Our robotics lab is entering the public-walkway trial again, and this year we want a cart that drives itself along real pavements and drops off a parcel on the way. We need one, and never more than one a year. It carries 5 kg, in a box up to 250 x 160 mm on its base. The rules cap the height at 1,500 mm and the speed at 4 km/h. Keep it under 700 mm wide and 950 mm long, and under 70 kg empty, so four students can lift it into the van. It should turn right round on a 1.6 m wide path, climb a 15% ramp, cross a 20 mm kerb lip at walking pace, and run for 2 hours. Showers happen, and it has to keep going.

People will be walking around it. Anyone beside it, on either side, must be able to stop it, and it must be recognisable as a trial robot from every side. If it dies, we push it away by hand. One person should change the batteries without tools, with the cart on its wheels. Our charger is 24 V, 5 A, with a three-pin XLR plug.

The sensors are already ours: a spinning lidar (103 mm across, 72 high, central 1/4-20 thread, two 4 mm dowels 88.9 mm apart) that needs a clear view ahead and to the sides, two 60 mm square scanners for low obstacles, a dome lidar for the ground just ahead, and three stereo cameras. There's also a 292 mm wide monitor with VESA 75 holes, and a gamepad. We'll move sensors about between runs. This is a mid-priced research machine: spend on safety, not on looks. Our workshop builds prototypes in metal and plastic. There's no money for hard moulds or castings, and one technician plus students do all the assembly with hand tools.

The designer's answer:

**What the pavement asks**

I size everything for 75 kg: the 70 kg limit plus the parcel, or 736 N. On a 15% ramp the slope takes 109 N, an acceleration of 0.5 m/s² takes 38 N and rolling about 15 N. That is 162 N, or 8.1 N m at each of two driven 200 mm wheels. At 4 km/h they turn at 106 rpm.

For kerb shocks I assume 1.8 kN at one front axle, about 2.4 times the loaded weight, and a 480 N side blow at the foot of a rear tyre.

**Turning round on 1.6 m**

Car-like steering with this 455 mm wheelbase and 45° of lock sweeps a circle of about 2 m. Four driven wheels that skid round would need about 270 N a side at a friction of 0.7 (0.7 × 736 × 0.2275 / 0.434), over three times what the ramp asks. Two driven rear wheels and two free casters turn about the middle of the rear axle and sweep under 1.4 m.

The casters carry 150 mm wheels with 35 mm trail. Each sweeps 110 mm round its swivel, and the swivels are 224 mm apart, so the wheels pass with just under 4 mm to spare, less the tyres' tolerance and stretch, which must be measured before the front plate is cut. A 200 mm wheel would sweep 135 mm and hit the battery box, 133 mm behind the swivel.

The fork is one-sided, bent from 8 mm S355. The 1.8 kN acts 89 mm below its crown: 160 N m, or about 147 MPa of shear in the 56 mm wide crown, against 205 at yield. Two 6004 bearings stand 60 mm apart. The lower one takes 4.9 kN (1.8 × 162 / 60), against a static rating of about 5.0. That leaves almost nothing in reserve on an assumed shock, so a stronger lower bearing has to be worked out.

**Two motors that are too long to face each other**

A 150 W brushless motor with gearhead, brake and encoder is 184 mm long. With both on the wheels' axis, the plates behind them would stand 368 mm apart instead of 282. That pushes each wheel 43 mm outward, and its tyre into the shell's lower lip.

So each motor drives through a 10:1 gearhead and a 2:1 spur pair, which lifts it off the axle. One gear case, turned round, puts one motor ahead of the axle and the other behind it. Their axes are 74 mm apart for 60 mm bodies, with a 4 mm brace between them.

Torque at the wheel is 0.48 × 20 × 0.86 = 8.3 N m rated, against the 8.1 needed. At double torque the teeth carry 369 N, about 46 MPa at the root. The spring brakes hold 1 N m at each motor, about 20 N m at each wheel. The ramp asks 5.5.

The wheel has its own 15 mm stainless axle in two 6002 bearings, so the gearhead carries no wheel load. A side blow bends the axle at its outer bearing to about 170 MPa (48 N m, plus 8 from the wheel's load, over 331 mm³), against roughly 240 at yield. The nut's pull and the hub's keyway add to that, and are still to be calculated. The same blow, 208 mm below the long rails, would twist them with 100 N m. The brace takes that between the motor plates, on M6 screws 122 mm apart, at about 820 N each.

**A frame that lets sensors move**

A welded frame would need fewer parts, but every moved sensor would need new holes. I use 30 x 30 mm slotted aluminium profile for the frame and the mast. Two milled clamps, 252 mm apart in height, hold the mast.

The spinning lidar sits on top, with the cameras between two round plates below it. The sign above the lidar stands on two 12 mm posts behind it, each hiding about 11° to the rear. The scanners hang in the open at the front corners. Their brackets are skids, not bumpers.

**Power for two hours**

The computer, sensors, monitor, network switch, fan and hub take about 112 W, or 125 W through their converters. Brakes and relays add about 24 W and level driving about 30 W: 180 W in all. Two 12 V, 22 Ah sealed lead batteries give about 16 Ah at 7.5 A, or 2.1 h if run right down. Lithium would save several kilograms, but the mass limit allows lead, whose 12.4 kg lies low between the wheels.

Upward, the electronics block the batteries' way out, and rearward the drives do. They leave sideways in a drawer behind a door in the right shell. Two thumb screws hold it and its plug parts by itself. At 360 mm a spring pin stops it, with its lifting handle outside the shell. A shoe under a guide strip keeps it from tipping, with about 133 N.

**Stopping and pushing**

Stop buttons stand on the left and right of the deck. Either one opens both channels of a safety relay, which drops two motor relays in series and both brakes. The computer stays alive. A lever at the tail frees both brakes by cable for pushing, and holds the stop loop open meanwhile. It stays up by itself, so on the 15% ramp the slope's 109 N, against 15 N of rolling, can send the cart off into people once the hands let go. Before the trial it must become a sprung grip at pushing height that drops both brakes when released; its hand force, with the longer cables, has to be worked out.

**Keeping showers out**

The deck is a folded aluminium well with four drains, whose hoses end below the electronics shelf. Shells and rear panel lap over its walls onto a clip-on seal. The eight mast cables go through one raised split gland. Fan and hatch have louvres. The underside stays open.

**Making one**

Nose, band and side shells are ABS, vacuum-formed over plugs. That asks for rounded edges and drafted walls, 3° on band and sides. The rear panel is flat with one hot bend, which saves a plug. Deck, tray, drawer and brackets are laser-cut and bent 5052, with open corners. Gear cases and motor plates are milled from 6061, the cases in three set-ups and the plates in two. Hubs, split rims and swivel housings are turned. Sign holders and small blocks are printed. Motors, gears, bearings, hinges and electrical units are bought, all but the control board.

**Order of assembly and service**

Drives and casters are built on the bench and bolted under the long rails. Then come cross rails and mast, the wired shelf, upper frame, deck, band and sides, the mast's equipment, rear panel and nose, and last the battery drawer and its door. Inside, leads are laced to a frame above the shelf. With nose and rear panel off, its leads unplugged and its screws out, the shelf slides out to the rear, because it is slotted round the mast.

**Check against the brief**

- Height 1,500 mm: met, at 1,493 over the sign's corners. With a mast 20 mm longer they would reach 1,513.
- Width 700, length 950 mm: met, at 624 over the side signs and 825 over the brake lever.
- Mass 70 kg: estimated at 55 kg, though a sum piece by piece comes nearer 63. To be weighed. Four students would lift about 16 kg each, but the frame has no grips for them yet.
- 5 kg parcel, 250 x 160 mm: met. The tray is 296 x 220 mm, with about 180 mm free behind the gamepad.
- 4 km/h: to be tested. The motors allow 5.7, so the controller has to cap it.
- 15% ramp: torque met, as a steady climb takes 6.2 N m a wheel of the 8.3 rated. Grip in the wet is to be tested.
- 20 mm lip: to be tested. At walking pace momentum should carry it over. From a standstill, square on, the casters ask about 340 N against 332 N at peak torque, so it needs a run-up.
- Turning on 1.6 m: met, under 1.4 m.
- Two hours: to be tested. 2.1 h empties the batteries, but the cart parks at 23 V. The time to there must be worked out, and larger batteries fitted if it's short.
- Showers: to be tested. There is no IP rating.
- Stops on both sides, XLR charging: met.
- Signs: one on each side and two faces on top, all still blank. The trial's wording has to be asked for.
- Pushing by hand: missed on slopes, where the latching lever isn't safe. On the level it frees the brakes. The effort through the gears is to be tested.
- Battery change by one person without tools: only by swapping the whole drawer, so the cart needs a second, loaded one, which isn't in the model yet. Changing the batteries inside it takes tools. The 13.6 kg lift is to be tried.
- Sensors, monitor and gamepad: all mounted. Cameras and dome lidar can move along the mast's slots; for the scanners, the front plate must get slots too. The lidar's view is clear ahead and to the sides.
- Assembly with hand tools: bearings, dowels and clinch nuts also need a press, which I have to ask about.
- Cost: not costed. Parts and hours have to be priced.

The gear cases clear the ground by only 44 mm, which suits pavements and not rough ground.

The model doesn't have the sprung grip yet: it still has the latching brake lever.

design.py (build123d, millimetres) builds the pieces and their assembly, and ends with product, the parts list, where each made piece names the folder of its shop programs. Its other words: bodies: what moves as one, the first standing still; joins: how the copies of a body hold; joints: a tree, each at 0 in the pose drawn; stops: copies that meet at the end of a range; couples: gears, screws, belts and cables; rolls: how it runs on the floor; cables: drawn only; order: each copy with the way it comes from, and how far; show: about six seconds of the product at work; along: threaded on before the wire is fixed; carries: the load of its use; yearly: how many are made in a year; spec: the ratings, loads, sizes and flows of such a product; drives: what moves each axis; tools: tool points with their payload. Part 1 of 5:

FILE: design.py
"""Outdoor autonomous cart: two driven rear wheels, two one-sided casters, a formed shell and a sensor mast.

The nose points to -y, the cart's left is +x, and y = 0 is the seam behind the nose.
"""
import functools
import math

from build123d import *


# Shell
HALF_WIDTH, TAIL_Y, SKIRT_Z, RIM_Z, SEAM = 300, 520, 112, 552, 2
WALL = 3  # ABS after forming
PAINT_FILM = 0.05  # on the side shells, under what is screwed to them
SIDE_DEPTH, EDGE_R, LIP_R, SHELL_DRAFT = 38, 30, 12, 3
BAND_LOW, BAND_TOP, BAND_EDGE_R = 172, 271, 10
BAND_PLAN = [(0, -264, 1500), (140, -258, 260), (284, -161, 130), (HALF_WIDTH, 0, 0)]  # x, y, corner radius, at the lower edge
NOSE_LOW, NOSE_TAPER, NOSE_CREASE = 274, 9, 23  # its creases are rounded, for forming
NOSE_HUB = (12, 250)  # y, z of the line that the nose's sections fan out from
NOSE_ROWS = [  # angle; reach at the middle; the raised panel's half width, reach and step; reach and radius of the flank's corner
    (3, 285, 128, 281, 9, 170, 40),
    (13, 286, 150, 280, 10, 174, 40),
    (NOSE_CREASE, 294, 173, 286, 12, 184, 40),
    (29, 289, 186, 279, 12, 193, 40),
    (36, 287, 202, 276, 12, 209, 38),
    (46, 288, 222, 275, 11, 240, 35),
    (58, 294, 235, 279, 9, 260, 32),
    (73, 305, 241, 290, 7, 277, 30),
    (90, 319, 246, 307, 5, 300, 30),
]
STRAP_Z, STRAP_SIZE, STRAP_SCREW = (375, 455), (58, 14, 1.5), 48  # reach over the nose, width, thickness; the nose's screw from the seam
NOSE_FOOT_AT, NOSE_FOOT, NOSE_FOOT_SCREW = 100, (42, 30, 50), 30  # from the seam; reach, width, height; from the wall
BLOCK_Z = (310, 430)  # glued blocks behind the side shells
SPACER_D, SPACER_L = 14, 35  # spacers on the deck, and hexagon posts between frame and shell
STUD_L, POST_TAP = 20, 14
SIDE_SCREW_Y = (70, 373)  # into the side rail; the front one stands clear of a frame screw
SIGN_W, SIGN_H, FACE_W, FACE_H, FACE_T = 204, 172, 188, 152, 3
SIDE_SIGN_AT, SIDE_SIGN_T = (178, 384), 12  # y, z
SIGN_EAR, SIGN_LID_H = (14, 20, 3), 20  # reach, height, thickness
HATCH_W, HATCH_H, HATCH_Z, HATCH_GAP, HATCH_LAP = 240, 170, 385, 2, 7  # all of the rear panel
HANDLE_X, HANDLE_PITCH, HANDLE_RISE, HANDLE_D = 80, 96, 32, 8
HINGE_PITCH, HINGE_RISE, HINGE_LEAF, HINGE_HOLES, HINGE_SWING = 100, 3.5, (22, 40, 2.5), (14, 24), 168
FAN_AT, FAN_SIZE, FAN_PITCH, FAN_T, FAN_GUARD_T = (-187, 400), 80, 71.5, 25, 3
VENT_D, GRILLE_SIZE, GRILLE_T, GRILLE_BASE = 76, 88, 10, 2
ISOLATOR_AT, CHARGE_AT, RESET_AT, RESET_D, PANEL_SCREW_Z = (185, 420), (185, 345), (185, 478), 16, (280, 470)
DOOR_Y, DOOR_TOP, DOOR_R, DOOR_CATCH_Z, DOOR_HINGE_PITCH = (66, 310), 245, 10, 160, 140  # the battery door in the right side

# Frame of 30 x 30 slotted profile
PROFILE, SLOT, SLOT_LIP, SLOT_DEPTH, SLOT_WIDE, SLOT_FLOOR, CORE_D = 30, 8.2, 2.2, 8, 16.5, 11, 6.8  # stock slot 8 profile, whose core takes M8
END_TAP, HEAD_BORE = 22, 13.5
HALF = PROFILE / 2
RAIL_X, RAIL_FRONT, POST_X, POST_Y, TOP_Z = 168, -160, 247, (23, 467), 505
CROSS_Z = BAND_TOP - WALL - HALF
RAIL_Z = CROSS_Z - PROFILE
UNDER_Z = RAIL_Z - HALF
MAST_Y, MAST_TOP = 160, 1195
CROSS_Y = (-130, POST_Y[0], MAST_Y + PROFILE, POST_Y[1])
TOP_CROSS_Y = (POST_Y[0] + PROFILE, MAST_Y + PROFILE, POST_Y[1] - PROFILE)
MUDGUARD, MUDGUARD_T, MUDGUARD_Y, MUDGUARD_PITCH = (78, 204, 26), 1.5, 412, 104
CLAMP_SIZE, CLAMP_GAP, CLAMP_PITCH = (84, 43.5, 24), 0.5, 60

# Drives: in a gear case z runs outward along the axle from the split face, and y is up
AXLE_Y, REAR_R, REAR_W, WHEEL_X = 415, 100, 50, 217
MODULE, GEAR_TEETH, PINION_TEETH, BACKLASH, PINION_ANGLE, GEARHEAD_RATIO = 1.5, 60, 30, 0.08, 123, 10
GEAR_W, PINION_W, GEAR_Z, PINION_Z, GEAR_BORE, PINION_BORE, TOOTH_CHAMFER = 15, 15, 2, 1.5, 16, 14, 1
CENTRES = MODULE * (GEAR_TEETH + PINION_TEETH) / 2
SPLIT_X, CASE_T, PLATE_T, POCKET_DEPTH, TIP_ROOM = RAIL_X - HALF, 36, 12, 20, 2.5
CASE_BODY, CASE_BOSS_D = 26, 46  # only the boss for bearing and seal has the case's full thickness
CASE_TOP, CASE_BOLTS = UNDER_Z - REAR_R, (-24, 0, 24)
CASE_OUTLINE = [(-72, CASE_TOP, 5), (-72, -56, 56), (58, -56, 48), (58, 30, 60), (36, CASE_TOP, 5)]
CASE_SCREWS = [(-62, 98), (-62, 4), (-40, -37), (39, -37), (44, 42), (35, 84)]
CASE_DOWELS, CASE_DOWEL_L, JACKING_HOLES = [(-62, 18), (38, 62)], 26, [(-64, 30), (22, 70)]
BRACE_T, BRACE_R, BRACE_FLANGE, BRACE_CHORD, BRACE_STRUT = 4, 6, 27, 20, 14  # between the two drives
BRACE_SCREWS, BRACE_EDGE, BRACE_TAP = [(16, -28), (16, 94)], 12, 6
PILOT_D, PILOT_DEPTH, GEARHEAD_PCD, SHAFT_HOLE_D = 40, 3.5, 52, 22
MOTOR_SIZE, GEARHEAD_L, STATOR_L, BRAKE_L, ENCODER_L = 60, 58, 72, 34, 20
RELEASE_PIVOT, RELEASE_ARM, RELEASE_SWING = 32, 36, 11  # the brake's lever: below the motor's axis; from pivot to cable; degrees
FREEWHEEL_PIVOT, FREEWHEEL_L, FREEWHEEL_ARM, FREEWHEEL_SWING, FREEWHEEL_SCREWS = (15, -12), 62, 8, 50, 56  # y, z from the middle of the rear rail's face
BEARING_6001, BEARING_6002, BEARING_6004 = (12, 28, 8, 17.1), (15, 32, 9, 20.4), (20, 42, 12, 27)  # bore, outside, width, inner ring
SEAL, SHOULDER_D = (20, 30, 5), 27
COLLAR_L, SLEEVE_L, REAR_HUB_L, PLAY = 3, 14, 31, 0.02
KEY, KEY_DEPTH, SHORT_KEY, LONG_KEY = 5, 3, 12, 22
RIM_T = 3
REAR_RIM = dict(seat=92, flange=104, depth=21, hole=34, pcd=54, screw=5)
FRONT_RIM = dict(seat=70, flange=82, depth=19, hole=38, pcd=51, screw=4)

# Casters: y trails behind the swivel, and the fork's leg is at +x
SWIVEL_X, SWIVEL_Y, TRAIL, FRONT_R, FRONT_W = 112, -40, 35, 75, 45
CASTER_TURN = (124, 100)  # left, right
FORK_T, FORK_R, FORK_W, FORK_LEG_X, FORK_TOP = 8, 18, 56, 34, 168  # for 160 N m from a kerb's lip
FRONT_PLATE_T, FRONT_PLATE_HALF, FRONT_HUB_L = 8, 243, 34
HOUSING_D, HOUSING_L, HOUSING_BORE, HOUSING_FLANGE, HOUSING_PCD, STEM_HEAD = 52, 72, 37, (78, 6), 66, (32, 5)
FRONT_PLATE_SCREW_Y = (-100, -10)
SCANNER_X, SCANNER_Y, SCANNER_TOP, SCANNER_TURN, SCANNER_SIZE = 188, -170, 184, 34, (60, 87)
BRACKET_T, BRACKET_R, BRACKET_W, BRACKET_LOW = 4, 6, 40, 90
GUARD_X, GUARD_Y, GUARD_LOW, GUARD_W, GUARD_REACH, GUARD_T, GUARD_R = 235, -84, 102, 18, 66, 5, 7

# Batteries and electronics
BATTERY, BOX_FRONT, BOX_REAR, BOX_LOW, BOX_T, BOX_FLANGE = (181, 167, 77), 95, 306, 70, 2, 24
BOX_MOUTH, BOX_FLARE = -280, (25, 16, 18)  # x of the floor's edge at the door; angle, length and height of the tabs there
DRAWER_PLAY, DRAWER_TRAVEL, DRAWER_STOP, DRAWER_LEDGE, TAPE = 1, 500, 360, 24, (RAIL_X + HALF - BOX_MOUTH, 25, 0.5)
THUMB_SCREW_Y, PAD_T = (130, 240), 7
SLIDING_NUT_L = 16  # the thumb screws' nuts, too long to turn in the slot
BAR_W, BAR_H, BAR_EAR, BAR_T, BAR_R = 48, 16, 30, 3, 4
GUIDE_W, GUIDE_T, PLUNGER_X, PLUNGER_PIN = 22, 5, -273, 6  # the pin's diameter and its stroke
SHOE_L, SHOE_RAMP, SHOE_SCREWS = 84, (14, 7), (12, 62)  # its screws from its front face
PLUG_AT, PLUG_FLANGE, PLUG_NOSE, PLUG_BOSS, PLUG_PITCH = (236, 180), (56, 24, 6), (30, 14, 16), (26, 14, 10), 44  # y, z; the drawer's connector
MOUNT_X, MOUNT_H, SHELF_T, SHELF_HALF, SHELF_SLOT = 212, 12, 4, 225, 40
SHELF_Z = CROSS_Z + HALF + MOUNT_H + SHELF_T
UNITS = {  # x, y, length, width, height, sockets, fins
    "Computer": (-93, 265, 200, 150, 70, 5, 16),
    "Network switch": (-160, 64, 100, 64, 26, 6, 0),
    "Near lidar interface": (-62, 58, 40, 26, 18, 3, 0),
    "USB hub": (-166, 148, 90, 40, 22, 7, 0),
    "Lidar interface": (-66, 156, 56, 56, 25, 3, 0),
    "Inertial unit": (-192, 362, 40, 40, 20, 1, 0),
    "Logic converter": (75, 62, 74, 60, 32, 2, 7),
    "Computer converter": (175, 62, 74, 60, 32, 2, 7),
    "Sensor converter": (75, 158, 74, 60, 32, 2, 7),
    "Sensor fuse box": (175, 148, 74, 40, 30, 8, 0),
    "Safety relay": (70, 240, 58, 80, 23, 8, 0),
    "First stop relay": (182, 315, 60, 40, 45, 7, 0),
    "Second stop relay": (95, 315, 60, 40, 45, 7, 0),
    "Precharge resistor": (75, 357, 28, 22, 15, 2, 0),
    "Battery guard": (160, 357, 60, 32, 30, 3, 0),
    "Left driver": (-95, 378, 90, 64, 34, 4, 8),
    "Right driver": (-95, 446, 90, 64, 34, 4, 8),
    "Fuse box": (95, 444, 100, 60, 35, 11, 0),
    "Charge fuse": (202, 428, 22, 26, 20, 2, 0),
}
EAR, SOCKET_H = 12, 6
BOARD_AT, BOARD_SIZE, BOARD_HOLES, BOARD_RISE = (166, 240), (110, 80, 1.6), (100, 70), 10
LOOM_X, LOOM_Y, LOOM_REACH, LOOM_W, LOOM_T, LOOM_RISE = 30, (105, 240, 390), 195, 24, 1.5, 100  # the bars that the leads are laced to
GROMMET_HOLE, MOTOR_WAY = 32, (0, 424)
GLAND_D, SCANNER_GROMMET_HOLE, STOP_GROMMET_HOLE = 40, 22, 16  # each passes the plugs of its leads

# Deck
RIM_HALF, RIM_LAP, PANEL_LAP = HALF_WIDTH - SIDE_DEPTH - SEAM, 7, 10  # the side shells and the rear panel lap over the deck's walls
DECK_T, DECK_HALF, DECK_FRONT, DECK_REAR, DECK_WALL = 1.5, HALF_WIDTH - SIDE_DEPTH + RIM_LAP, 7, 484, 540
DECK_Z = TOP_Z + HALF + DECK_T
DECK_BROW = [(RIM_HALF, 548), (250, 548), (245, 554), (0, 573, 1700)]  # x, z, radius: the front wall's top follows the nose's edge
EDGE_SEAL, EDGE_SEAL_FRONT, NOSE_GASKET = (6, 6, 9, 10.3), 15, (10, 536)  # the clip's width and depth, the bulb, its top over the wall; free thickness, lower edge
DECK_SCREW_Y, MAST_WAY, GLAND_H, GLAND_THREAD = (90, 400), (-92, 100), 22, 12  # the well's floor
STOP_X, STOP_Y, STOP_BOX, STOP_HOLE, STOP_TRAVEL = 222, 250, (68, 55), 25, 4
TRAY_SIZE, TRAY_Y, TRAY_T, TRAY_FEET = (296, 220, 40), 302, 1.5, (240, 160)  # its floor, feet and rear end
TRAY_SLOT_Y, TRAY_NOTCH_X, PARCEL_Y = 262, -60, 320
MAST_PLAY, MAST_SEAL, MAST_SEAL_GRIP, MAST_SEAL_SET = 0.5, (172, 56, 1.5), 0.15, 1.3  # set: its thickness under the gussets
DRAIN_AT, DRAIN_HOLE, HOSE_D, HOSE_END, HOSE_TIE_Z, CORNER_SIZE = (205, 85), 14, (10, 13), 215, 345, (14, 12)
GUSSET_T, LARGE_GUSSET, SMALL_GUSSET = 4, (66, 44), (28, 18)  # leg, hole from the corner

# Mast
PAD_AT, PAD_SIZE, PAD_STRAP_Z = (25, 690), (110, 40, 54), 698  # the gamepad's x, z
CABLE_TIE_Z, TIE_TAIL = (760, 976), 20
MONITOR, MONITOR_Z, MONITOR_BAR_Z, VESA, MAST_PLATE_T = (292, 18, 134), 891, 807, 75, 5
HOOD_DEPTH, THIN = 75, 1.5  # the screen's side
HOOD_TOP = MONITOR_Z + MONITOR[2] / 2 + 2 + THIN - MONITOR_BAR_Z
ARM_Z, ARM_H, ARM_REACH, ARM_W, NEAR_LIDAR_Y, NEAR_LIDAR_HOLES = 915, 30, 165, 62, 15, (36, 48)
ARM_DRAIN_Y, ARM_DRAIN_D = 85, 5  # lets rain out of the arm's pocket, behind the near lidar's plug
VISOR_W, VISOR_T, VISOR_Y, VISOR_RISE = 80, 3, (-80, -23, 48), 24  # lip, step and tail
TIER_Z, TIER_D, ROOF_D, TIER_POST_L, TIER_POSTS = 1108, 200, 220, 37, (110, 124)
CAMERA, CAMERA_R, CAMERA_HOLES = (90, 25, 33), 68, 45
MAST_HOLE, TIER_WAY = PROFILE + 1, (30, 22)  # the tier's cable way behind the mast
LIDAR_D, LIDAR_H, LIDAR_WINDOW, LIDAR_PINS, LIDAR_PLATE_T = 103, 72, (19, 57), 88.9, 6
CAP_D, CAP_T, CAP_POST_D, CAP_POST_L, CAP_POST_AT = 140, 4, 12, 77, (26, 56)  # the posts behind the lidar
FOOT_H, FOOT_SCREWS, SIGN_BASE_H, SIGN_DEPTH = 39, 28, 10, 40
CAP_Z = MAST_TOP + LIDAR_PLATE_T + CAP_POST_L
SIGN_Z = CAP_Z + CAP_T + FOOT_H

X, Y, Z = Vector(1, 0, 0), Vector(0, 1, 0), Vector(0, 0, 1)
SIDES = (1, -1)
BASE = (Align.CENTER, Align.CENTER, Align.MIN)
CLEAR = {3: 3.4, 4: 4.5, 5: 5.5, 6: 6.6, 8: 9}
PITCH = {3: 0.5, 4: 0.7, 5: 0.8, 6: 1, 8: 1.25, 10: 1.5, 12: 1.75}


# ---------------------------------------------------------------- sketches and features
def sin(angle):
    return math.sin(math.radians(angle))


def cos(angle):
    return math.cos(math.radians(angle))


def tan(angle):
    return math.tan(math.radians(angle))


def outline(corners):
    """A flat face through corners (x, y) or (x, y, radius)."""
    points = [Vector(*c[:2]) for c in corners]
    arcs = []
    for k, corner in enumerate(corners):
        p, radius = points[k], corner[2] if len(corner) > 2 else 0
        a, b = (points[k - 1] - p).normalized(), (points[(k + 1) % len(points)] - p).normalized()
        half = a.get_angle(b) / 2
        back = radius / tan(half)
        arcs.append((p + a * back, p + (a + b).normalized() * (radius / sin(half) - radius), p + b * back) if radius else (p,))
    edges = []
    for before, arc in zip(arcs[-1:] + arcs, arcs):
        if (arc[0] - before[-1]).length > 1e-6:
            edges.append(Edge.make_line(before[-1], arc[0]))
        if len(arc) > 1:
            edges.append(Edge.make_three_point_arc(*arc))
    face = Face(Wire(edges))
    return face if face.normal_at().Z > 0 else -face


def inset(corners, by):
    """Anticlockwise corners (x, y, radius) with every side moved inward; "by" is one distance, or one for the side before each corner."""
    points, moved = [Vector(*c[:2]) for c in corners], []
    steps = by if isinstance(by, list) else [by] * len(points)
    for k, p in enumerate(points):
        after = (k + 1) % len(points)
        a, b = (p - points[k - 1]).normalized(), (points[after] - p).normalized()
        turn = a.cross(b).Z
        q = p + (b * steps[k] - a * steps[after]) / turn
        moved.append((q.X, q.Y, corners[k][2] and corners[k][2] - math.copysign(steps[k], turn)))
    return moved


def both_halves(half):
    """A whole outline from its corners at x >= 0."""
    return [*half, *((-c[0], *c[1:]) for c in half[::-1] if c[0])]


def oblong(x0, x1, y0, y1, radius=0):
    return outline([(x0, y0, radius), (x1, y0, radius), (x1, y1, radius), (x0, y1, radius)])


def centred(w, h, radius=0):
    return oblong(-w / 2, w / 2, -h / 2, h / 2, radius)


def bent(outside, t, radius=None):
    """The section of a bent sheet, from the line of one of its faces; the metal lies to the left of that line."""
    radius, points = radius or t, [Vector(*p) for p in outside]
    lefts = [Z.cross((b - a).normalized()) for a, b in zip(points, points[1:])]
    inner = [p + (a + b) * (t / (1 + a.dot(b))) for p, a, b in zip(points, lefts[:1] + lefts, lefts + lefts[-1:])]
    turns = [0, *(math.copysign(1, a.cross(b).Z) for a, b in zip(lefts, lefts[1:])), 0]
    rounded = lambda line, way: [(p.X, p.Y, abs(turn) * (radius + t * (turn == way))) for p, turn in zip(line, turns)]
    return outline(rounded(points, 1) + rounded(inner, -1)[::-1])


def chamfered(section):
    """The points (r, z) of a half section whose corners are (diameter, z) or (diameter, z, chamfer)."""
    corners, points = [Vector(c[0] / 2, c[1]) for c in section], []
    for k, p in enumerate(corners):
        size = section[k][2] if len(section[k]) > 2 else 0
        points += [p + (q - p).normalized() * size for q in (corners[k - 1], corners[(k + 1) % len(corners)])] if size else [p]
    return [(p.X, p.Y) for p in points]


def half_section(section):
    return Plane.XZ * outline(chamfered(section))


def ring(bore, d, length, edge=0.3):
    return [(bore, 0, edge), (d, 0, edge), (d, length, edge), (bore, length, edge)]


def along_x(face, x0, x1, mode=Mode.ADD):
    """Extrudes a sketch in (y, z)."""
    extrude(Plane.YZ.offset(x0) * face, x1 - x0, dir=X, mode=mode)


def along_y(face, y0, y1, mode=Mode.ADD):
    """Extrudes a sketch in (x, z)."""
    extrude(Plane.XZ.offset(-y0) * face, y1 - y0, dir=Y, mode=mode)


def along_z(face, z0, z1, mode=Mode.ADD):
    extrude(Plane.XY.offset(z0) * face, z1 - z0, dir=Z, mode=mode)


def boss(points, way, d, length, mode=Mode.ADD):
    """A cylinder from each point."""
    with Locations(*[Plane(p, z_dir=way) for p in points]):
        Cylinder(d / 2, length, align=BASE, mode=mode)


def holes(points, way, d, depth):
    boss(points, way, d, depth, Mode.SUBTRACT)


def cones(points, way, d, small, depth):
    """Countersinks, lead-ins and drill points."""
    with Locations(*[Plane(p, z_dir=way) for p in points]):
        Cone(d / 2, small / 2, depth, align=BASE, mode=Mode.SUBTRACT)


def drilled(at, way, d, depth, **more):
    """A hole for the jig: depth is that of its full diameter."""
    return dict(at=tuple(Vector(at)), along=tuple(way), d=d, depth=depth, **more)


def tapped(at, way, size, depth):
    return drilled(at, way, size - PITCH[size], depth + 3 * PITCH[size], tap=size, tap_depth=depth)


def drill(jig):
    """Cuts the jig's holes, all of one size at a time."""
    sizes = {}
    for hole in jig:
        sizes.setdefault((hole["d"], hole["depth"], hole.get("tap"), hole.get("ream")), []).append(hole)
    for (d, depth, tap, ream), alike in sizes.items():
        first, bore = alike[0], ream or d
        mouth = [(tap, first["tap_depth"]), (tap, 0)] if tap else [(bore, 0)]
        if "countersink" in first:
            mouth = [(d, (first["countersink"] - d) / 2), (first["countersink"], 0)]
        section = [(0, 0), (0, depth + bore / 2 / tan(59)), (bore, depth), *([(bore, first["tap_depth"])] if tap else []), *mouth]
        with Locations(*[Plane(hole["at"], z_dir=hole["along"]) for hole in alike]):
            add(Solid.revolve(half_section(section), 360, Axis.Z), mode=Mode.SUBTRACT)


def circle_of(pcd, z=0, about=(0, 0), count=4, start=45):
    return [(about[0] + pcd / 2 * cos(start + 360 * k / count), about[1] + pcd / 2 * sin(start + 360 * k / count), z) for k in range(count)]


def grid_of(w, h, z=0, about=(0, 0)):
    return [(about[0] + i * w / 2, about[1] + j * h / 2, z) for i in SIDES for j in SIDES]


# ---------------------------------------------------------------- standard parts
def socket(size, top):
    with Locations((0, 0, top - size / 2)):
        add(Solid.extrude(Face(Wire.make_polygon(circle_of(size * 0.9, count=6))), Z * size), mode=Mode.SUBTRACT)


@functools.cache
def cap_screw(d, length):
    head = {3: 5.5, 4: 7, 5: 8.5, 6: 10, 8: 13}[d]
    with BuildPart() as screw:
        revolve(half_section([(0, -length), (d, -length, 0.5), (d, 0), (head, 0), (head, d, 0.4), (0, d)]))
        socket(d, d)
    return screw.part


@functools.cache
def button_screw(d, length):
    head, high = {4: 7.6, 5: 9.5, 6: 10.5, 8: 14}[d], 0.55 * d
    with BuildPart() as screw:
        revolve(Plane.XZ * outline([(0, -length), (d / 2 - 0.5, -length), (d / 2, 0.5 - length), (d / 2, 0), (head / 2, 0), (head / 2, 0.4), (0.36 * head, high, 0.4 * d), (0, high)]))
        socket(0.7 * d, high)
    return screw.part


def pan_screw(d, length, head, high, point=0.5):
    with BuildPart() as screw:
        revolve(Plane.XZ * outline([(0, -length), (max(d / 2 - point, 0.5), -length), (d / 2, point - length), (d / 2, 0), (head / 2, 0), (head / 2, high, high / 2), (0, high)]))
        with Locations((0, 0, high)):
            Box(d, 0.8, high, mode=Mode.SUBTRACT)
            Box(0.8, d, high, mode=Mode.SUBTRACT)
    return screw.part


@functools.cache
def countersunk_screw(d, length, head):
    with BuildPart() as screw:
        revolve(half_section([(0, -length), (d, -length, 0.5), (d, (d - head) / 2), (head, 0), (0, 0)]))
        socket(0.7 * d, 0)
    return screw.part


def set_screw(d, length):
    with BuildPart() as screw:
        revolve(half_section([(0, -length), (d, -length, 0.7), (d, 0, 0.4), (0, 0)]))
        socket(0.6 * d, 0)
    return screw.part


def thumb_screw(d, length):
    with BuildPart() as screw:
        revolve(half_section([(0, -length), (d, -length, 0.5), (d, 0), (2 * d, 0), (2 * d, 10), (4 * d, 10, 0.5), (4 * d, 15, 0.5), (0, 15)]))
    return screw.part


@functools.cache
def locknut(d):
    flats, hexagon, high = {4: (7, 3.2, 5), 5: (8, 4.7, 6.2), 10: (16, 8.4, 11.4), 12: (18, 10.8, 14.4)}[d]
    with BuildPart() as nut:
        with BuildSketch():
            RegularPolygon(flats / 2, 6, major_radius=False)
        extrude(amount=high)
        corners = flats * 1.2
        revolve(half_section([(d, 0), (flats, 0), (corners, d / 10), (corners, hexagon - d / 10), (flats * 0.94, hexagon), (flats * 0.94, high, d / 10), (d, high)]), mode=Mode.INTERSECT)
    return nut.part


@functools.cache
def washer(bore, d, t):
    with BuildPart() as plain:
        revolve(half_section(ring(bore, d, t, 0)))
    return plain.part


def inner_ring(bearing):
    return washer(bearing[0], bearing[3], bearing[2])


def outer_ring(bearing):
    with BuildPart() as race:
        revolve(half_section(ring(bearing[3] + 0.1, bearing[1], bearing[2])))
    return race.part


def dowel(d, length):
    with BuildPart() as pin:
        revolve(half_section([(0, 0), (d, 0, 0.4), (d, length, 0.4), (0, length)]))
    return pin.part


def insert(d, length):
    with BuildPart() as bush:
        revolve(half_section([(d, -length), (d + 1, -length), (d + 1, 0), (d, 0)]))
    return bush.part


CLINCH_HOLE, BLIND_DEPTH = {4: 5.4, 5: 6.4}, 9


def clinch_nut():
    with BuildPart() as nut:
        revolve(half_section([(4, -0.9), (CLINCH_HOLE[4], -0.9), (CLINCH_HOLE[4], 0), (7.9, 0), (7.9, 2), (4, 2)]))
    return nut.part


def blind_nut():
    """A clinch nut with a closed end, so that no water runs down its thread."""
    with BuildPart() as nut:
        revolve(half_section([(5, -0.9), (CLINCH_HOLE[5], -0.9), (CLINCH_HOLE[5], 0), (8.7, 0), (8.7, BLIND_DEPTH + 2, 1), (0, BLIND_DEPTH + 2), (0, BLIND_DEPTH), (5, BLIND_DEPTH)]))
    return nut.part


def slot_nut(d):
    """A hammer nut for the 8 mm slot, which runs along x; z = 0 is the profile's face. A sprung ball on the slot's floor keeps it where it is put."""
    with BuildPart() as nut:
        revolve(half_section([(d, -6.4), (13, -6.4), (15.6, -5.1), (15.6, -SLOT_LIP), (7.8, -SLOT_LIP), (7.8, -0.6), (d, -0.6)]))
        Box(7.9, 20, 20, mode=Mode.INTERSECT)
        with Locations((0, 4.6, 1.4 - SLOT_DEPTH)):
            Sphere(1.4)
    return nut.part


def sliding_nut(d):
    """A T-slot nut for the 8 mm slot, which runs along x; z = 0 is the profile's face. It goes in from the profile's end and can't turn; a sprung ball keeps it in its place."""
    with BuildPart() as nut:
        along_x(outline(both_halves([(6.5, -6.4, 0), (7.8, -5.1, 0), (7.8, -SLOT_LIP, 0), (3.9, -SLOT_LIP, 0), (3.9, -0.6, 0)])), -SLIDING_NUT_L / 2, SLIDING_NUT_L / 2)
        holes([(0, 0)], -Z, d, SLOT_DEPTH)
        with Locations((5.5, 0, 1.4 - SLOT_DEPTH)):
            Sphere(1.4)
    return nut.part


def key_outline(length):
    """Along z, centred, as a sketch in (y, z)."""
    return centred(KEY, length, KEY / 2)


def key(length):
    """A parallel key that stands on x = 0."""
    with BuildPart() as bar:
        along_x(key_outline(length), 0, KEY)
        chamfer(bar.edges().group_by(Axis.X)[-1], 0.3)
    return bar.part


def gusset(size, waist=None):
    """A cast corner bracket for the profile: its legs lie on z = 0 and on x = 0, where a tab in the slot keeps it from turning. With a waist its ribs are hollow."""
    leg, hole = size
    with BuildPart() as corner:
        along_y(outline([(0, 0), (leg, 0), (leg, GUSSET_T), *([(waist, waist, leg)] if waist else []), (GUSSET_T, leg), (0, leg)]), -13, 13)
        along_y(oblong(GUSSET_T, leg + 1, GUSSET_T, leg + 1), -10, 10, Mode.SUBTRACT)
        along_y(oblong(-1.5, 0, 4, 9), -3.9, 3.9)
        holes([(hole, 0, 0)], Z, CLEAR[5], GUSSET_T)
        holes([(0, 0, hole)], X, CLEAR[5], GUSSET_T)
    return corner.part


def grommet(hole, t, leads=(), slit=False):
    """Open, or a membrane that seals and grips the leads (x, y, diameter). A slit one goes round leads whose plugs have passed the bare hole."""
    lip, leads = hole + 2, leads or [(0, 0, hole - 6)]
    with BuildPart() as rubber:
        revolve(half_section([(0, -2), (lip, -2, 0.8), (lip, 0), (hole, 0), (hole, t), (lip + 3, t), (lip + 3, t + 2, 0.8), (0, t + 2)]))
        for x, y, d in leads:
            holes([(x, y, -2)], Z, d, t + 4)
            if slit:
                along_z(Pos(x, y) * Rot(0, 0, math.degrees(math.atan2(y, x))) * oblong(0, hole, -0.1, 0.1), -2, t + 2, Mode.SUBTRACT)
    return rubber.part


def make_handle():
    """A bow on z = 0, with an M4 thread in each foot."""
    half, top = HANDLE_PITCH / 2, HANDLE_RISE - HANDLE_D / 2
    with BuildPart() as handle:
        with BuildLine() as bow:
            FilletPolyline((-half, 0, 0), (-half, 0, top), (half, 0, top), (half, 0, 0), radius=12)
        with BuildSketch():
            with Locations((-half, 0)):
                Circle(HANDLE_D / 2)
        sweep(path=bow.line)
        holes([(s * half, 0, 0) for s in SIDES], Z, 4, 10)
    return handle.part


# ---------------------------------------------------------------- shell
def nose_section(angle, wall):
    """The nose across its width, on the plane that leans back from level by this angle."""
    low, high = next(pair for pair in zip(NOSE_ROWS, NOSE_ROWS[1:]) if angle <= pair[1][0])
    share = (angle - low[0]) / (high[0] - low[0])
    _, middle, panel_x, panel, step, side, radius = (a + (b - a) * share for a, b in zip(low, high))
    flank = lambda reach: HALF_WIDTH + (NOSE_HUB[0] - reach * cos(angle)) * tan(NOSE_TAPER)
    crown = 0.35 * panel_x**2 / (middle - panel)
    half = [(flank(8), 8, 0), (flank(side), side, radius), (panel_x + step * 0.6, panel - step, 3), (panel_x, panel, 5), (0, middle + (middle - panel) / 2, crown)]
    lean = math.hypot(1, tan(NOSE_TAPER) * cos(angle)) * cos(NOSE_TAPER)
    corners = inset(both_halves(half), [0, wall / lean, *[wall] * 6, wall / lean])
    return Plane((0, *NOSE_HUB), X, (0, -sin(angle), -cos(angle))) * outline(corners)


@functools.cache
def nose_body(wall):
    """The nose's outside, or with a wall its inside: a steep chin, and above the crease a bonnet."""
    with BuildPart() as body:
        for first, last, count in ((NOSE_ROWS[0][0], NOSE_CREASE, 3), (NOSE_CREASE, NOSE_ROWS[-1][0], 11)):
            loft([nose_section(first + (last - first) * k / (count - 1), wall) for k in range(count)])
    return body.part


def flank_spot(side, z, ahead=STRAP_SCREW):
    """A point on the nose's flank so far ahead of the seam, and the way out there."""
    return Vector(side * (HALF_WIDTH - ahead * sin(NOSE_TAPER)), -ahead * cos(NOSE_TAPER), z), Vector(side * cos(NOSE_TAPER), -sin(NOSE_TAPER), 0)


def nose_foot_place(side):
    at, out = flank_spot(side, BAND_TOP, NOSE_FOOT_AT)
    return Plane(at - out * WALL, -out, Z).location


NOSE_JIG = [drilled(at, -out, CLEAR[4], WALL + 2) for at, out in (flank_spot(s, z) for s in SIDES for z in STRAP_Z)]
BAND_SCREWS = [(x, CROSS_Y[0]) for x in (-205, -60, 60, 205)]
BAND_JIG = [drilled((*p, BAND_TOP), -Z, CLEAR[5], WALL + 2) for p in BAND_SCREWS]
BAND_JIG += [drilled((nose_foot_place(s) * Pos(NOSE_FOOT_SCREW, 0)).position, -Z, CLEAR[6], WALL + 2) for s in SIDES]


def make_nose():
    with BuildPart() as nose:
        add(nose_body(0))
        split(bisect_by=Plane.XY.offset(NOSE_LOW))
        split(bisect_by=Plane.XZ)
        add(nose_body(WALL), mode=Mode.SUBTRACT)
        drill([dict(hole, at=Vector(hole["at"]) - Vector(hole["along"])) for hole in NOSE_JIG])
    return nose.part


def make_nose_foot():
    """Cemented inside the nose's flank (x = 0); it stands on the band, and is screwed to it from below."""
    reach, wide, high = NOSE_FOOT
    with BuildPart() as foot:
        along_y(outline([(0, NOSE_LOW - BAND_TOP), (6, 0), (reach, 0), (reach, 18, 3), (4, high), (0, high)]), -wide / 2, wide / 2)
        holes([(NOSE_FOOT_SCREW, 0, 0)], Z, 6, 12)
    return foot.part


@functools.cache
def band_body(wall, past=0):
    """The band's outside, or with a wall its inside, which runs on past the lower edge and the seam."""
    (x0, y0, _), (x1, y1, _) = BAND_PLAN[-2:]
    plan = both_halves([*BAND_PLAN[:-1], (x1 + past * (x1 - x0) / (y1 - y0), y1 + past, 0)])
    seam = len(BAND_PLAN)
    lean = lambda z: [wall + (z - BAND_LOW) * tan(SHELL_DRAFT) * (k != seam or past > 0) for k in range(len(plan))]
    with BuildPart() as body:
        loft([Pos(0, 0, z) * outline(inset(plan, lean(z))) for z in (BAND_LOW - past, BAND_TOP - wall)], ruled=True)
        fillet(body.faces().sort_by(Axis.Z)[-1].edges().sort_by(Axis.Y)[:-1], BAND_EDGE_R - wall)
    return body.part


def make_band():
    with BuildPart() as band:
        add(band_body(0))
        add(band_body(WALL, 15), mode=Mode.SUBTRACT)
        drill(BAND_JIG)
    return band.part


@functools.cache
def side_body(wall, past=0):
    """The left side shell's outside, or with a wall its inside, which runs on past the rim."""
    rim = HALF_WIDTH - SIDE_DEPTH
    corners = [(SEAM, SKIRT_Z, 0), (TAIL_Y, SKIRT_Z, 0), (TAIL_Y, RIM_Z, 0), (SEAM, RIM_Z, 0)]
    with BuildPart() as body:
        loft([Plane.YZ.offset(x) * outline(inset(corners, wall + (x - rim) * tan(SHELL_DRAFT))) for x in (rim - past, HALF_WIDTH - wall)], ruled=True)
        outward = lambda: [e for e in body.edges() if e.center().X > rim - past + 1]
        fillet([e for e in outward() if e.center().Y > SEAM + 50 and e.center().Z > SKIRT_Z + 50], EDGE_R - wall)
        fillet([e for e in outward() if e.center().Y < SEAM + 10 or e.center().Z < SKIRT_Z + 10], LIP_R - wall)
    return body.part


DOOR_MID, EAR_X = sum(DOOR_Y) / 2, (SIGN_W + SIGN_EAR[0]) / 2
HINGE_X = -HATCH_W / 2 + HATCH_GAP / 2
HATCH_HINGES = [Pos(HINGE_X, TAIL_Y + HINGE_RISE, HATCH_Z + s * HINGE_PITCH / 2) for s in SIDES]
DOOR_HINGES = [Plane((-HALF_WIDTH - PAINT_FILM - HINGE_RISE, DOOR_MID + s * DOOR_HINGE_PITCH / 2, DOOR_TOP - HATCH_GAP / 2), -Z, Y).location for s in SIDES]


def hinge_holes(hinges, way):
    """On the outer face of the flap (way 1) or of the wall (-1)."""
    return [(hinge * Pos(way * HINGE_HOLES[0], -HINGE_RISE, s * HINGE_HOLES[1] / 2)).position for hinge in hinges for s in SIDES]


def ear_holes(side):
    return [Vector(side * HALF_WIDTH, SIDE_SIGN_AT[0] + s * EAR_X, SIDE_SIGN_AT[1]) for s in SIDES]


def side_jig(side):
    posts = [*((POST_Y[0], z) for z in STRAP_Z), *((y, TOP_Z) for y in SIDE_SCREW_Y)]
    small = ear_holes(side) + (hinge_holes(DOOR_HINGES, -1) if side < 0 else [])
    return [drilled((side * HALF_WIDTH, *p), -X * side, CLEAR[5], WALL + 2) for p in posts] + [drilled(p, -X * side, CLEAR[4], WALL + 2) for p in small]


@functools.cache
def side_shell():
    with BuildPart() as side:
        add(side_body(0))
        add(side_body(WALL, 10), mode=Mode.SUBTRACT)
    return side.part


def make_left_side():
    with BuildPart() as side:
        add(side_shell())
        drill(side_jig(1))
    return side.part


def make_right_side():
    """The battery drawer comes out through a notch in its skirt."""
    with BuildPart() as side:
        add(mirror(side_shell(), Plane.YZ, mode=Mode.PRIVATE))
        along_x(oblong(*DOOR_Y, SKIRT_Z - 2 * DOOR_R, DOOR_TOP, DOOR_R), -HALF_WIDTH, SIDE_DEPTH - HALF_WIDTH, Mode.SUBTRACT)
        drill(side_jig(-1))
    return side.part


def make_battery_door():
    """Hinged at the top; the hand takes it by its lower edge."""
    with BuildPart() as door:
        along_x(oblong(DOOR_Y[0] + HATCH_GAP, DOOR_Y[1] - HATCH_GAP, SKIRT_Z + HATCH_GAP, DOOR_TOP - HATCH_GAP, DOOR_R - HATCH_GAP), -HALF_WIDTH, WALL - HALF_WIDTH)
        holes(hinge_holes(DOOR_HINGES, 1), X, CLEAR[4], WALL + PAINT_FILM)
    return door.part


HINGE_BLOCK, HINGE_BLOCK_HOLES = (HINGE_LEAF[1], 14, 9), [(s * HINGE_HOLES[1] / 2, 0) for s in SIDES]


def make_hinge_block():
    """Cemented inside the right shell, over the battery door: its two inserts take a hinge's screws, where no hand could hold a nut."""
    with BuildPart() as block:
        along_z(centred(*HINGE_BLOCK[:2], 3), 0, HINGE_BLOCK[2])
        holes(HINGE_BLOCK_HOLES, Z, 5, HINGE_BLOCK[2])
    return block.part


def make_seam_strap():
    """Across the seam: its inner face lies on x = 0, and it bends in at y = 0 to follow the nose."""
    reach, width, t = STRAP_SIZE
    way, out = Vector(-sin(NOSE_TAPER), -cos(NOSE_TAPER)), Vector(cos(NOSE_TAPER), -sin(NOSE_TAPER))
    tip, tail = way * reach + out * t, POST_Y[0] + 10
    with BuildPart() as strap:
        along_z(bent([(tip.X, tip.Y), (t, -t * tan(NOSE_TAPER / 2)), (t, tail)], t), -width / 2, width / 2)
        fillet([e for e in strap.edges() if abs(e.length - t) < 1e-3 and abs(e.center().Y) > 20], 4)
        holes([(0, POST_Y[0], 0)], X, CLEAR[5], t)
        holes([way * STRAP_SCREW], out, CLEAR[4], t)
    return strap.part


SPACER = ring(CLEAR[5], SPACER_D, SPACER_L, 0.5)


def make_spacer():
    with BuildPart() as spacer:
        revolve(half_section(SPACER))
    return spacer.part


SHELL_POST_JIG = [tapped((0, 0, 0), Z, 5, POST_TAP), tapped((0, 0, SPACER_L), -Z, 5, POST_TAP - 3)]


def make_shell_post():
    """Screwed tight on a stud in the frame's slot, so that it stays there when a panel comes off."""
    with BuildPart() as post:
        with BuildSketch():
            RegularPolygon(SPACER_D / 2, 6, major_radius=False)
        extrude(amount=SPACER_L)
        drill(SHELL_POST_JIG)
    return post.part


def make_shell_block():
    """Its foot at z = 0 is glued to the shell; a screw from inside the frame goes into its insert."""
    with BuildPart() as block:
        revolve(half_section([(0, 0), (36, 0), (36, 3), (18, 12), (18, SPACER_L, 0.5), (6, SPACER_L), (6, SPACER_L - 13), (0, SPACER_L - 13)]))
    return block.part


def make_side_sign():
    """The black holder, open at the top, with its back on z = 0, a rebate for the face and an ear on each side."""
    reach, high, t = SIGN_EAR
    with BuildPart() as frame:
        along_z(centred(SIGN_W, SIGN_H, 3), 0, SIDE_SIGN_T)
        along_z(centred(SIGN_W + 2 * reach, high, 7), 0, t)
        along_z(oblong(-FACE_W / 2 - 0.3, FACE_W / 2 + 0.3, -FACE_H / 2 - 0.3, SIGN_H), SIDE_SIGN_T - FACE_T, SIDE_SIGN_T, Mode.SUBTRACT)
        along_z(centred(FACE_W - 16, FACE_H - 16, 6), 0, SIDE_SIGN_T, Mode.SUBTRACT)
        along_z(oblong(-FACE_W / 2 - 0.3, FACE_W / 2 + 0.3, FACE_H / 2, SIGN_H), 0, SIDE_SIGN_T, Mode.SUBTRACT)
        holes([(s * EAR_X, 0) for s in SIDES], Z, CLEAR[4], t)
    return frame.part


def make_sign_lid():
    """The pale bar that closes the holder's top; it stands on y = 0."""
    with BuildPart() as lid:
        along_x(outline([(0, 0), (SIGN_LID_H, 0), (SIGN_LID_H, 3), (SIGN_LID_H - 8, SIDE_SIGN_T), (0, SIDE_SIGN_T)]), -FACE_W / 2, FACE_W / 2)
    return lid.part


def make_sign_face():
    with BuildPart() as face:
        along_z(centred(FACE_W, FACE_H, 2), 0, FACE_T)
    return face.part


ISOLATOR_SCREWS = [(ISOLATOR_AT[0] + s * 24, ISOLATOR_AT[1]) for s in SIDES]
ISOLATOR_DEPTH = 30
ISOLATOR_STUDS = [(s * 14, 0, -ISOLATOR_DEPTH) for s in SIDES]
XLR_HOLES = [(s * 9.5, -s * 12, 0) for s in SIDES]  # XLR D series
CHARGE_SCREWS = [(CHARGE_AT[0] + x, CHARGE_AT[1] - y) for x, y, _ in XLR_HOLES]
FAN_SCREWS = [p[:2] for p in grid_of(FAN_PITCH, FAN_PITCH, about=FAN_AT)]
VENT_SCREWS = [p[:2] for p in grid_of(FAN_PITCH, FAN_PITCH, about=(0, HATCH_Z))]
HANDLE_SCREWS = [(HANDLE_X, HATCH_Z + s * HANDLE_PITCH / 2) for s in SIDES]
PANEL_SCREWS = [(s * POST_X, z) for s in SIDES for z in PANEL_SCREW_Z]


def on_tail(points, y=TAIL_Y):
    return [(x, y, z) for x, z in points]


def make_rear_panel():
    """Hot-bent at the top to the side shells' radius, where it laps over the deck's seal; it ends level with the band, well above the floor."""
    with BuildPart() as panel:
        along_x(bent([(TAIL_Y, BAND_LOW), (TAIL_Y, RIM_Z), (DECK_REAR - PANEL_LAP, RIM_Z)], WALL, EDGE_R - WALL), -RIM_HALF, RIM_HALF)
        along_y(Pos(0, HATCH_Z) * centred(HATCH_W, HATCH_H, 10), TAIL_Y - WALL, TAIL_Y, Mode.SUBTRACT)
        along_y(Pos(0, CROSS_Z + FREEWHEEL_PIVOT[1]) * oblong(-9, 9, -40, 24, 9), TAIL_Y - WALL, TAIL_Y, Mode.SUBTRACT)  # for the freewheel lever
        holes(on_tail([FAN_AT]), -Y, VENT_D, WALL)
        holes(on_tail([RESET_AT]), -Y, RESET_D + 0.2, WALL)
        holes(on_tail(PANEL_SCREWS + FAN_SCREWS), -Y, CLEAR[5], WALL)
        holes(hinge_holes(HATCH_HINGES, -1) + on_tail(ISOLATOR_SCREWS), -Y, CLEAR[4], WALL)
        holes(on_tail(CHARGE_SCREWS), -Y, CLEAR[3], WALL)
        holes(on_tail([ISOLATOR_AT]), -Y, 33, WALL)
        holes(on_tail([CHARGE_AT]), -Y, 24, WALL)
    return panel.part


def make_hatch():
    with BuildPart() as hatch:
        along_y(Pos(0, HATCH_Z) * centred(HATCH_W - 2 * HATCH_GAP, HATCH_H - 2 * HATCH_GAP, 8), TAIL_Y - WALL, TAIL_Y)
        holes(on_tail([(0, HATCH_Z)]), -Y, VENT_D, WALL)
        holes(hinge_holes(HATCH_HINGES, 1) + on_tail(VENT_SCREWS + HANDLE_SCREWS), -Y, CLEAR[4], WALL)
    return hatch.part


def make_hatch_frame():
    """Cemented behind the panel: it laps the gap round the hatch, so that rain runs down outside."""
    with BuildPart() as frame:
        along_z(centred(HATCH_W + 2 * HATCH_LAP, HATCH_H + 2 * HATCH_LAP, 10 + HATCH_LAP), 0, WALL)
        along_z(centred(HATCH_W - 2 * HATCH_LAP, HATCH_H - 2 * HATCH_LAP, 5), 0, WALL, Mode.SUBTRACT)
    return frame.part


def make_grille():
    """Louvres that shed rain, on z = 0 with y up; the filter mat behind them isn't drawn"""
    screws, inside = grid_of(FAN_PITCH, FAN_PITCH), FAN_PITCH - 12
    with BuildPart() as grille:
        along_z(centred(GRILLE_SIZE, GRILLE_SIZE, 4), 0, GRILLE_T)
        for k in range(-4, 4):
            low = 9 * k + 4
            along_x(outline([(low + 5, 0), (low + 11, 0), (low - 1, GRILLE_T), (low - 7, GRILLE_T)]), -inside / 2, inside / 2, Mode.SUBTRACT)
        holes(screws, Z, 5, GRILLE_T)
        holes([(x, y, GRILLE_BASE) for x, y, _ in screws], Z, 10.5, GRILLE_T)
    return grille.part


def hinge_leaf(way):
    """One half of a hinge about z; the panel's face is y = -HINGE_RISE. The fixed half (-1) has the pin."""
    wide, long, t = HINGE_LEAF
    spans = [(-7, 7)] if way > 0 else [(-long / 2, -7.05), (7.05, long / 2)]
    with BuildPart() as leaf:
        along_y(oblong(*sorted((way * (HINGE_RISE + 0.5), way * wide)), -long / 2, long / 2, 1), -HINGE_RISE, t - HINGE_RISE)
        for low, high in spans:
            boss([(0, 0, low)], Z, 2 * HINGE_RISE - 0.2, high - low)
            along_z(oblong(*sorted((way * 1, way * 6)), -HINGE_RISE, t - HINGE_RISE), low, high)
        boss([(0, 0, -8)], Z, 3 + 0.05 * (way > 0), 16, Mode.SUBTRACT if way > 0 else Mode.ADD)
        holes([(way * HINGE_HOLES[0], 0, s * HINGE_HOLES[1] / 2) for s in SIDES], -Y, CLEAR[4], HINGE_RISE)
    return leaf.part


def make_catch():
    """A magnetic catch behind the wall (y = 0), which reaches over the lap into the opening (x < 0)."""
    lap = HATCH_LAP + 1
    with BuildPart() as catch:
        along_z(outline([(lap, 0), (lap, -WALL), (-lap, -WALL), (-lap, -1), (-24, -1), (-24, -12), (26, -12), (26, 0)]), -20, 20)
    return catch.part


def make_strike():
    with BuildPart() as strike:
        along_y(oblong(-25, -9, -18, 18, 2), -1, 0)
    return strike.part


def make_fan():
    with BuildPart() as fan:
        along_z(centred(FAN_SIZE, FAN_SIZE, 4), 0, FAN_T)
        holes([(0, 0, 0)], Z, 76, FAN_T)
        boss([(0, 0, 2)], Z, 32, 23)
        with Locations((0, 0, 23.5)):
            Box(78, 4, 3)
            Box(4, 78, 3)
        for k in range(7):
            with Locations(Rot(0, 0, 360 * k / 7) * Pos(25, 0, 11) * Rot(35, 0, 0)):
                Box(21, 18, 1.2)
        holes(grid_of(FAN_PITCH, FAN_PITCH), Z, 3.8, FAN_T)
    return fan.part


def make_fan_guard():
    with BuildPart() as guard:
        along_z(centred(FAN_SIZE, FAN_SIZE, 4), 0, FAN_GUARD_T)
        for d in (38, 51, 64, 77):
            revolve(half_section(ring(d - 10, d, FAN_GUARD_T, 0)), mode=Mode.SUBTRACT)
        along_z(centred(78, 3), 0, FAN_GUARD_T)
        along_z(centred(3, 78), 0, FAN_GUARD_T)
        holes(grid_of(FAN_PITCH, FAN_PITCH), Z, 5, FAN_GUARD_T)
    return guard.part


def make_isolator():
    """Its flange lies behind the panel, on z = 0; the knob looks out along +z."""
    with BuildPart() as isolator:
        along_z(centred(60, 46, 6), -ISOLATOR_DEPTH, 0)
        boss([(0, 0, 0)], Z, 32, 8)
        along_z(centred(8, 30, 3), 8, 20)
        boss(ISOLATOR_STUDS, -Z, POST_D, POST_L)
        holes([(s * 24, 0, 0) for s in SIDES], -Z, 4, 10)
    return isolator.part


def make_charge_socket():
    """Female, so that the battery's contacts can't be touched."""
    with BuildPart() as inlet:
        along_z(centred(26, 31, 3), -4, 0)
        boss([(0, 0, -26)], Z, 23, 30)
        revolve(half_section(ring(15.8, 19, 4, 0)), mode=Mode.SUBTRACT)
        holes(circle_of(8, 4, count=3), -Z, 2.5, 12)
        holes(XLR_HOLES, -Z, 3, 4)
    return inlet.part

def make_reset_button():
    """Its bezel lies on z = 0; the cap's stroke isn't drawn"""
    with BuildPart() as button:
        revolve(half_section([(0, -28), (RESET_D - 2, -28), (RESET_D - 2, -14), (RESET_D, -14), (RESET_D, 0), (RESET_D + 4, 0), (RESET_D + 4, 2, 1), (12, 2), (12, 4, 0.5), (0, 4)]))
    return button.part


def panel_nut(d, flats, high):
    with BuildPart() as nut:
        with BuildSketch():
            RegularPolygon(flats / 2, 6, major_radius=False)
            Circle(d / 2, mode=Mode.SUBTRACT)
        extrude(amount=high)
    return nut.part


# ---------------------------------------------------------------- frame
def profile_corners():
    root = HALF - SLOT_DEPTH
    half = [(HALF, SLOT / 2), (HALF - SLOT_LIP, SLOT / 2), (HALF - SLOT_LIP, SLOT_WIDE / 2), (root + (SLOT_WIDE - SLOT_FLOOR) / 2, SLOT_WIDE / 2), (root, SLOT_FLOOR / 2)]
    side = [(HALF, -HALF, 2), *((x, -y, 0) for x, y in half), *((x, y, 0) for x, y in half[::-1])]
    return [(round(x * cos(a) - y * sin(a), 3), round(x * sin(a) + y * cos(a), 3), r) for a in (0, 90, 180, 270) for x, y, r in side]


def sunk(at, way):
    """An M6 screw across a profile, its head let through the lips onto the slot's floor."""
    return [drilled(at, way, CLEAR[6], PROFILE + 1), drilled(at, way, 10.5, SLOT_LIP + 0.8)]


def tapped_core(at, way):
    return dict(tapped(at, way, 8, END_TAP), d=CORE_D)


def tapped_ends(way, start, end):
    return [tapped_core(way * start, way), tapped_core(way * end, -way)]


CROSS_HALF, MONITOR_HALF, FRAME_MID = POST_X - HALF, MONITOR[0] / 2 + 2, sum(POST_Y) / 2
MEMBERS = {  # axis, start, end, holes
    "Long rail": ("Y", RAIL_FRONT, POST_Y[1] + HALF, [h for y in CASE_BOLTS for h in sunk((0, AXLE_Y + y, HALF), -Z)]),
    "Lower cross rail": ("X", -CROSS_HALF, CROSS_HALF, [h for s in SIDES for h in sunk((s * RAIL_X, 0, HALF), -Z)] + tapped_ends(X, -CROSS_HALF, CROSS_HALF)),
    "Upper cross rail": ("X", -CROSS_HALF, CROSS_HALF, tapped_ends(X, -CROSS_HALF, CROSS_HALF)),
    "Upright": ("Z", CROSS_Z - HALF, TOP_Z - HALF, [*(drilled((HALF, 0, z), -X, CLEAR[5], PROFILE + 1) for z in BLOCK_Z), tapped_core((0, 0, TOP_Z - HALF), -Z)]),
    "Side rail": ("Y", POST_Y[0] - FRAME_MID - HALF, POST_Y[1] - FRAME_MID + HALF, []),
    "Mast": ("Z", CROSS_Z - HALF, MAST_TOP, []),
    "Monitor bar": ("X", -MONITOR_HALF, MONITOR_HALF, sunk((0, HALF, 0), -Y) + tapped_ends(X, -MONITOR_HALF, MONITOR_HALF)),
}
# One side rail serves both sides, so it has the middle cross rail's hole at both of its places.
SIDE_RAIL_HOLES = sorted({s * (y - FRAME_MID) for y in TOP_CROSS_Y for s in SIDES})
COUNTERBORES = {  # for the M8 frame screws, flat on the slot's floor: the face, and the places along the member
    "Upright": [("X", [CROSS_Z])],
    "Side rail": [("Z", [y - FRAME_MID for y in POST_Y]), ("X", SIDE_RAIL_HOLES)],
}


def member(name):
    axis, start, end, jig = MEMBERS[name]
    ways = {"X": X, "Y": Y, "Z": Z}
    with BuildPart() as bar:
        with BuildSketch({"X": Plane.YZ, "Y": Plane.ZX, "Z": Plane.XY}[axis].offset(start)):
            add(outline(profile_corners()))
            Circle(CORE_D / 2, mode=Mode.SUBTRACT)
        extrude(amount=end - start)
        drill(jig)
        for face, places in COUNTERBORES.get(name, ()):
            mouths = [ways[face] * HALF + ways[axis] * place for place in places]
            holes(mouths, -ways[face], CLEAR[8], PROFILE)
            holes(mouths, -ways[face], HEAD_BORE, SLOT_DEPTH)
    return bar.part


def make_long_rail():
    return member("Long rail")


def make_lower_cross_rail():
    return member("Lower cross rail")


def make_upper_cross_rail():
    return member("Upper cross rail")


def make_upright():
    return member("Upright")


def make_side_rail():
    return member("Side rail")


def make_mast():
    return member("Mast")


def make_monitor_bar():
    return member("Monitor bar")


CLAMP_NOTCH = (PROFILE + 0.2, PROFILE - CLAMP_GAP)


def make_mast_clamp():
    """Its feet, at the top of z, stop short of the cross rail, so that the screws squeeze the mast."""
    long, deep, wide = CLAMP_SIZE
    with BuildPart() as clamp:
        along_z(centred(long, wide, 4), 0, deep)
        along_z(centred(CLAMP_NOTCH[0], wide), deep - CLAMP_NOTCH[1], deep, Mode.SUBTRACT)
        holes([(s * CLAMP_PITCH / 2, 0, 0) for s in SIDES], Z, CLEAR[6], deep)
    return clamp.part


MUDGUARD_HOLES = [(0, s * MUDGUARD_PITCH / 2, 0) for s in SIDES]
HOSE_OFFSET = HALF + 7  # from an upright's axis


def make_mudguard():
    """On a long rail's outer face (x = 0): keeps the rear tyre's spray from the electronics"""
    wide, long, high = MUDGUARD
    with BuildPart() as guard:
        along_y(bent([(wide, high / 2), (0, high / 2), (0, -high / 2)], MUDGUARD_T), -long / 2, long / 2)
        fillet([*guard.edges().filter_by(Axis.Z).group_by(Axis.X)[-1], *guard.edges().filter_by(Axis.X).group_by(Axis.Z)[0]], 5)
        holes(MUDGUARD_HOLES, X, CLEAR[6], MUDGUARD_T)
        holes([(POST_X - RAIL_X - HALF, s * (POST_Y[1] - HOSE_OFFSET - MUDGUARD_Y), high / 2) for s in SIDES], -Z, HOSE_D[1] + 2, MUDGUARD_T)  # the drain hose's, left or right
    return guard.part


def scanner_place(side):
    return Pos(side * SCANNER_X, SCANNER_Y, 0) * Rot(0, 0, side * SCANNER_TURN)


FRONT_PLATE_Z = UNDER_Z - FRONT_PLATE_T
BRACKET_TOP_HOLES = [(s * 10, -12) for s in SIDES]
BRACKET_SCREWS = [tuple((scanner_place(side) * Pos(*p)).position)[:2] for side in SIDES for p in BRACKET_TOP_HOLES]
GUARD_HOLES = (20, 34)  # from the guard's outer face
GUARD_SCREWS = [(s * (GUARD_X - x), GUARD_Y) for s in SIDES for x in GUARD_HOLES]
FRONT_PLATE_SCREWS = [(s * RAIL_X, y) for s in SIDES for y in FRONT_PLATE_SCREW_Y]
SCANNER_LEAD = (47, 8)  # where its cable rises through the plate
SCANNER_WAY = tuple((scanner_place(1) * Pos(*SCANNER_LEAD)).position)[:2]
FRONT_PLATE_JIG = [tapped(p, Z, 5, FRONT_PLATE_T + 2) for s in SIDES for p in circle_of(HOUSING_PCD, about=(s * SWIVEL_X, SWIVEL_Y))]
FRONT_PLATE_JIG += [drilled(p, Z, CLEAR[d], FRONT_PLATE_T + 2) for d, points in ((6, FRONT_PLATE_SCREWS), (4, BRACKET_SCREWS + GUARD_SCREWS)) for p in points]


def make_front_plate():
    """Under the long rails: carries the casters, the low scanners and their guards"""
    with BuildPart() as plate:
        along_z(outline(both_halves([(184, 5, 10), (184, -66, 14), (GUARD_X, -66, 8), (GUARD_X, -102, 20), (FRONT_PLATE_HALF, -122, 20), (FRONT_PLATE_HALF, -165, 15), (180, -204, 15), (148, -204, 10), (140, -92, 25)])), 0, FRONT_PLATE_T)
        along_z(oblong(-70, 70, -72, -15, 14), 0, FRONT_PLATE_T, Mode.SUBTRACT)
        holes([(s * SWIVEL_X, SWIVEL_Y) for s in SIDES], Z, HOUSING_D + 0.3, FRONT_PLATE_T)
        holes([(s * SCANNER_WAY[0], SCANNER_WAY[1]) for s in SIDES], Z, SCANNER_GROMMET_HOLE, FRONT_PLATE_T)
        drill(FRONT_PLATE_JIG)
    return plate.part


SCANNER_BACK_HOLES = [(s * 11, SCANNER_SIZE[0] / 2, SCANNER_TOP - 18) for s in SIDES]
BRACKET_JIG = [tapped((*p, FRONT_PLATE_Z), -Z, 4, BRACKET_T + 2) for p in BRACKET_TOP_HOLES]


def make_scanner_bracket():
    """A C round the scanner, which hangs in the open: its lower leg is a skid under the cap, and no bumper."""
    back = SCANNER_SIZE[0] / 2 + BRACKET_T
    with BuildPart() as bracket:
        along_x(bent([(-24, BRACKET_LOW), (back, BRACKET_LOW), (back, FRONT_PLATE_Z), (-22, FRONT_PLATE_Z)], BRACKET_T, BRACKET_R), -BRACKET_W / 2, BRACKET_W / 2)
        fillet(bracket.edges().filter_by(Axis.Z).filter_by(lambda e: e.center().Y < 0), 6)
        holes(SCANNER_BACK_HOLES, Y, CLEAR[4], BRACKET_T)
        drill(BRACKET_JIG)
    return bracket.part


def guard_jig(side):
    return [tapped((-side * x, 0, FRONT_PLATE_Z), -Z, 4, GUARD_T + 2) for x in GUARD_HOLES]


def make_left_guard():
    """A flat L beside the scanner, with its outer face on x = 0."""
    edge, top = GUARD_W / 2, FRONT_PLATE_Z
    with BuildPart() as guard:
        along_y(bent([(0, GUARD_LOW), (0, top), (-GUARD_HOLES[1] - 8, top)], GUARD_T, GUARD_R), -GUARD_REACH, edge)
        along_x(outline([(edge, GUARD_LOW, 4), (edge, top), (-edge, top), (-edge, GUARD_LOW + GUARD_W, 4), (-GUARD_REACH, GUARD_LOW + GUARD_W, 4), (-GUARD_REACH, GUARD_LOW, 4)]), -50, 0, Mode.INTERSECT)
        drill(guard_jig(1))
    return guard.part


def make_right_guard():
    with BuildPart() as guard:
        add(mirror(make_left_guard(), Plane.YZ, mode=Mode.PRIVATE))
    return guard.part


DRAWER_HALF, DRAWER_FRONT, DRAWER_LOW = RAIL_X + HALF + BOX_T, BOX_FRONT + DRAWER_PLAY, BOX_LOW + BOX_T + TAPE[2]
DRAWER_REAR = DRAWER_FRONT + BATTERY[1] + 2 * BOX_T + 4
BATTERY_X = DRAWER_HALF - BOX_T - BATTERY[0] / 2
BATTERY_Y, BATTERY_TOP = DRAWER_REAR - BOX_T - BATTERY[1] / 2, DRAWER_LOW + BOX_T + BATTERY[2]
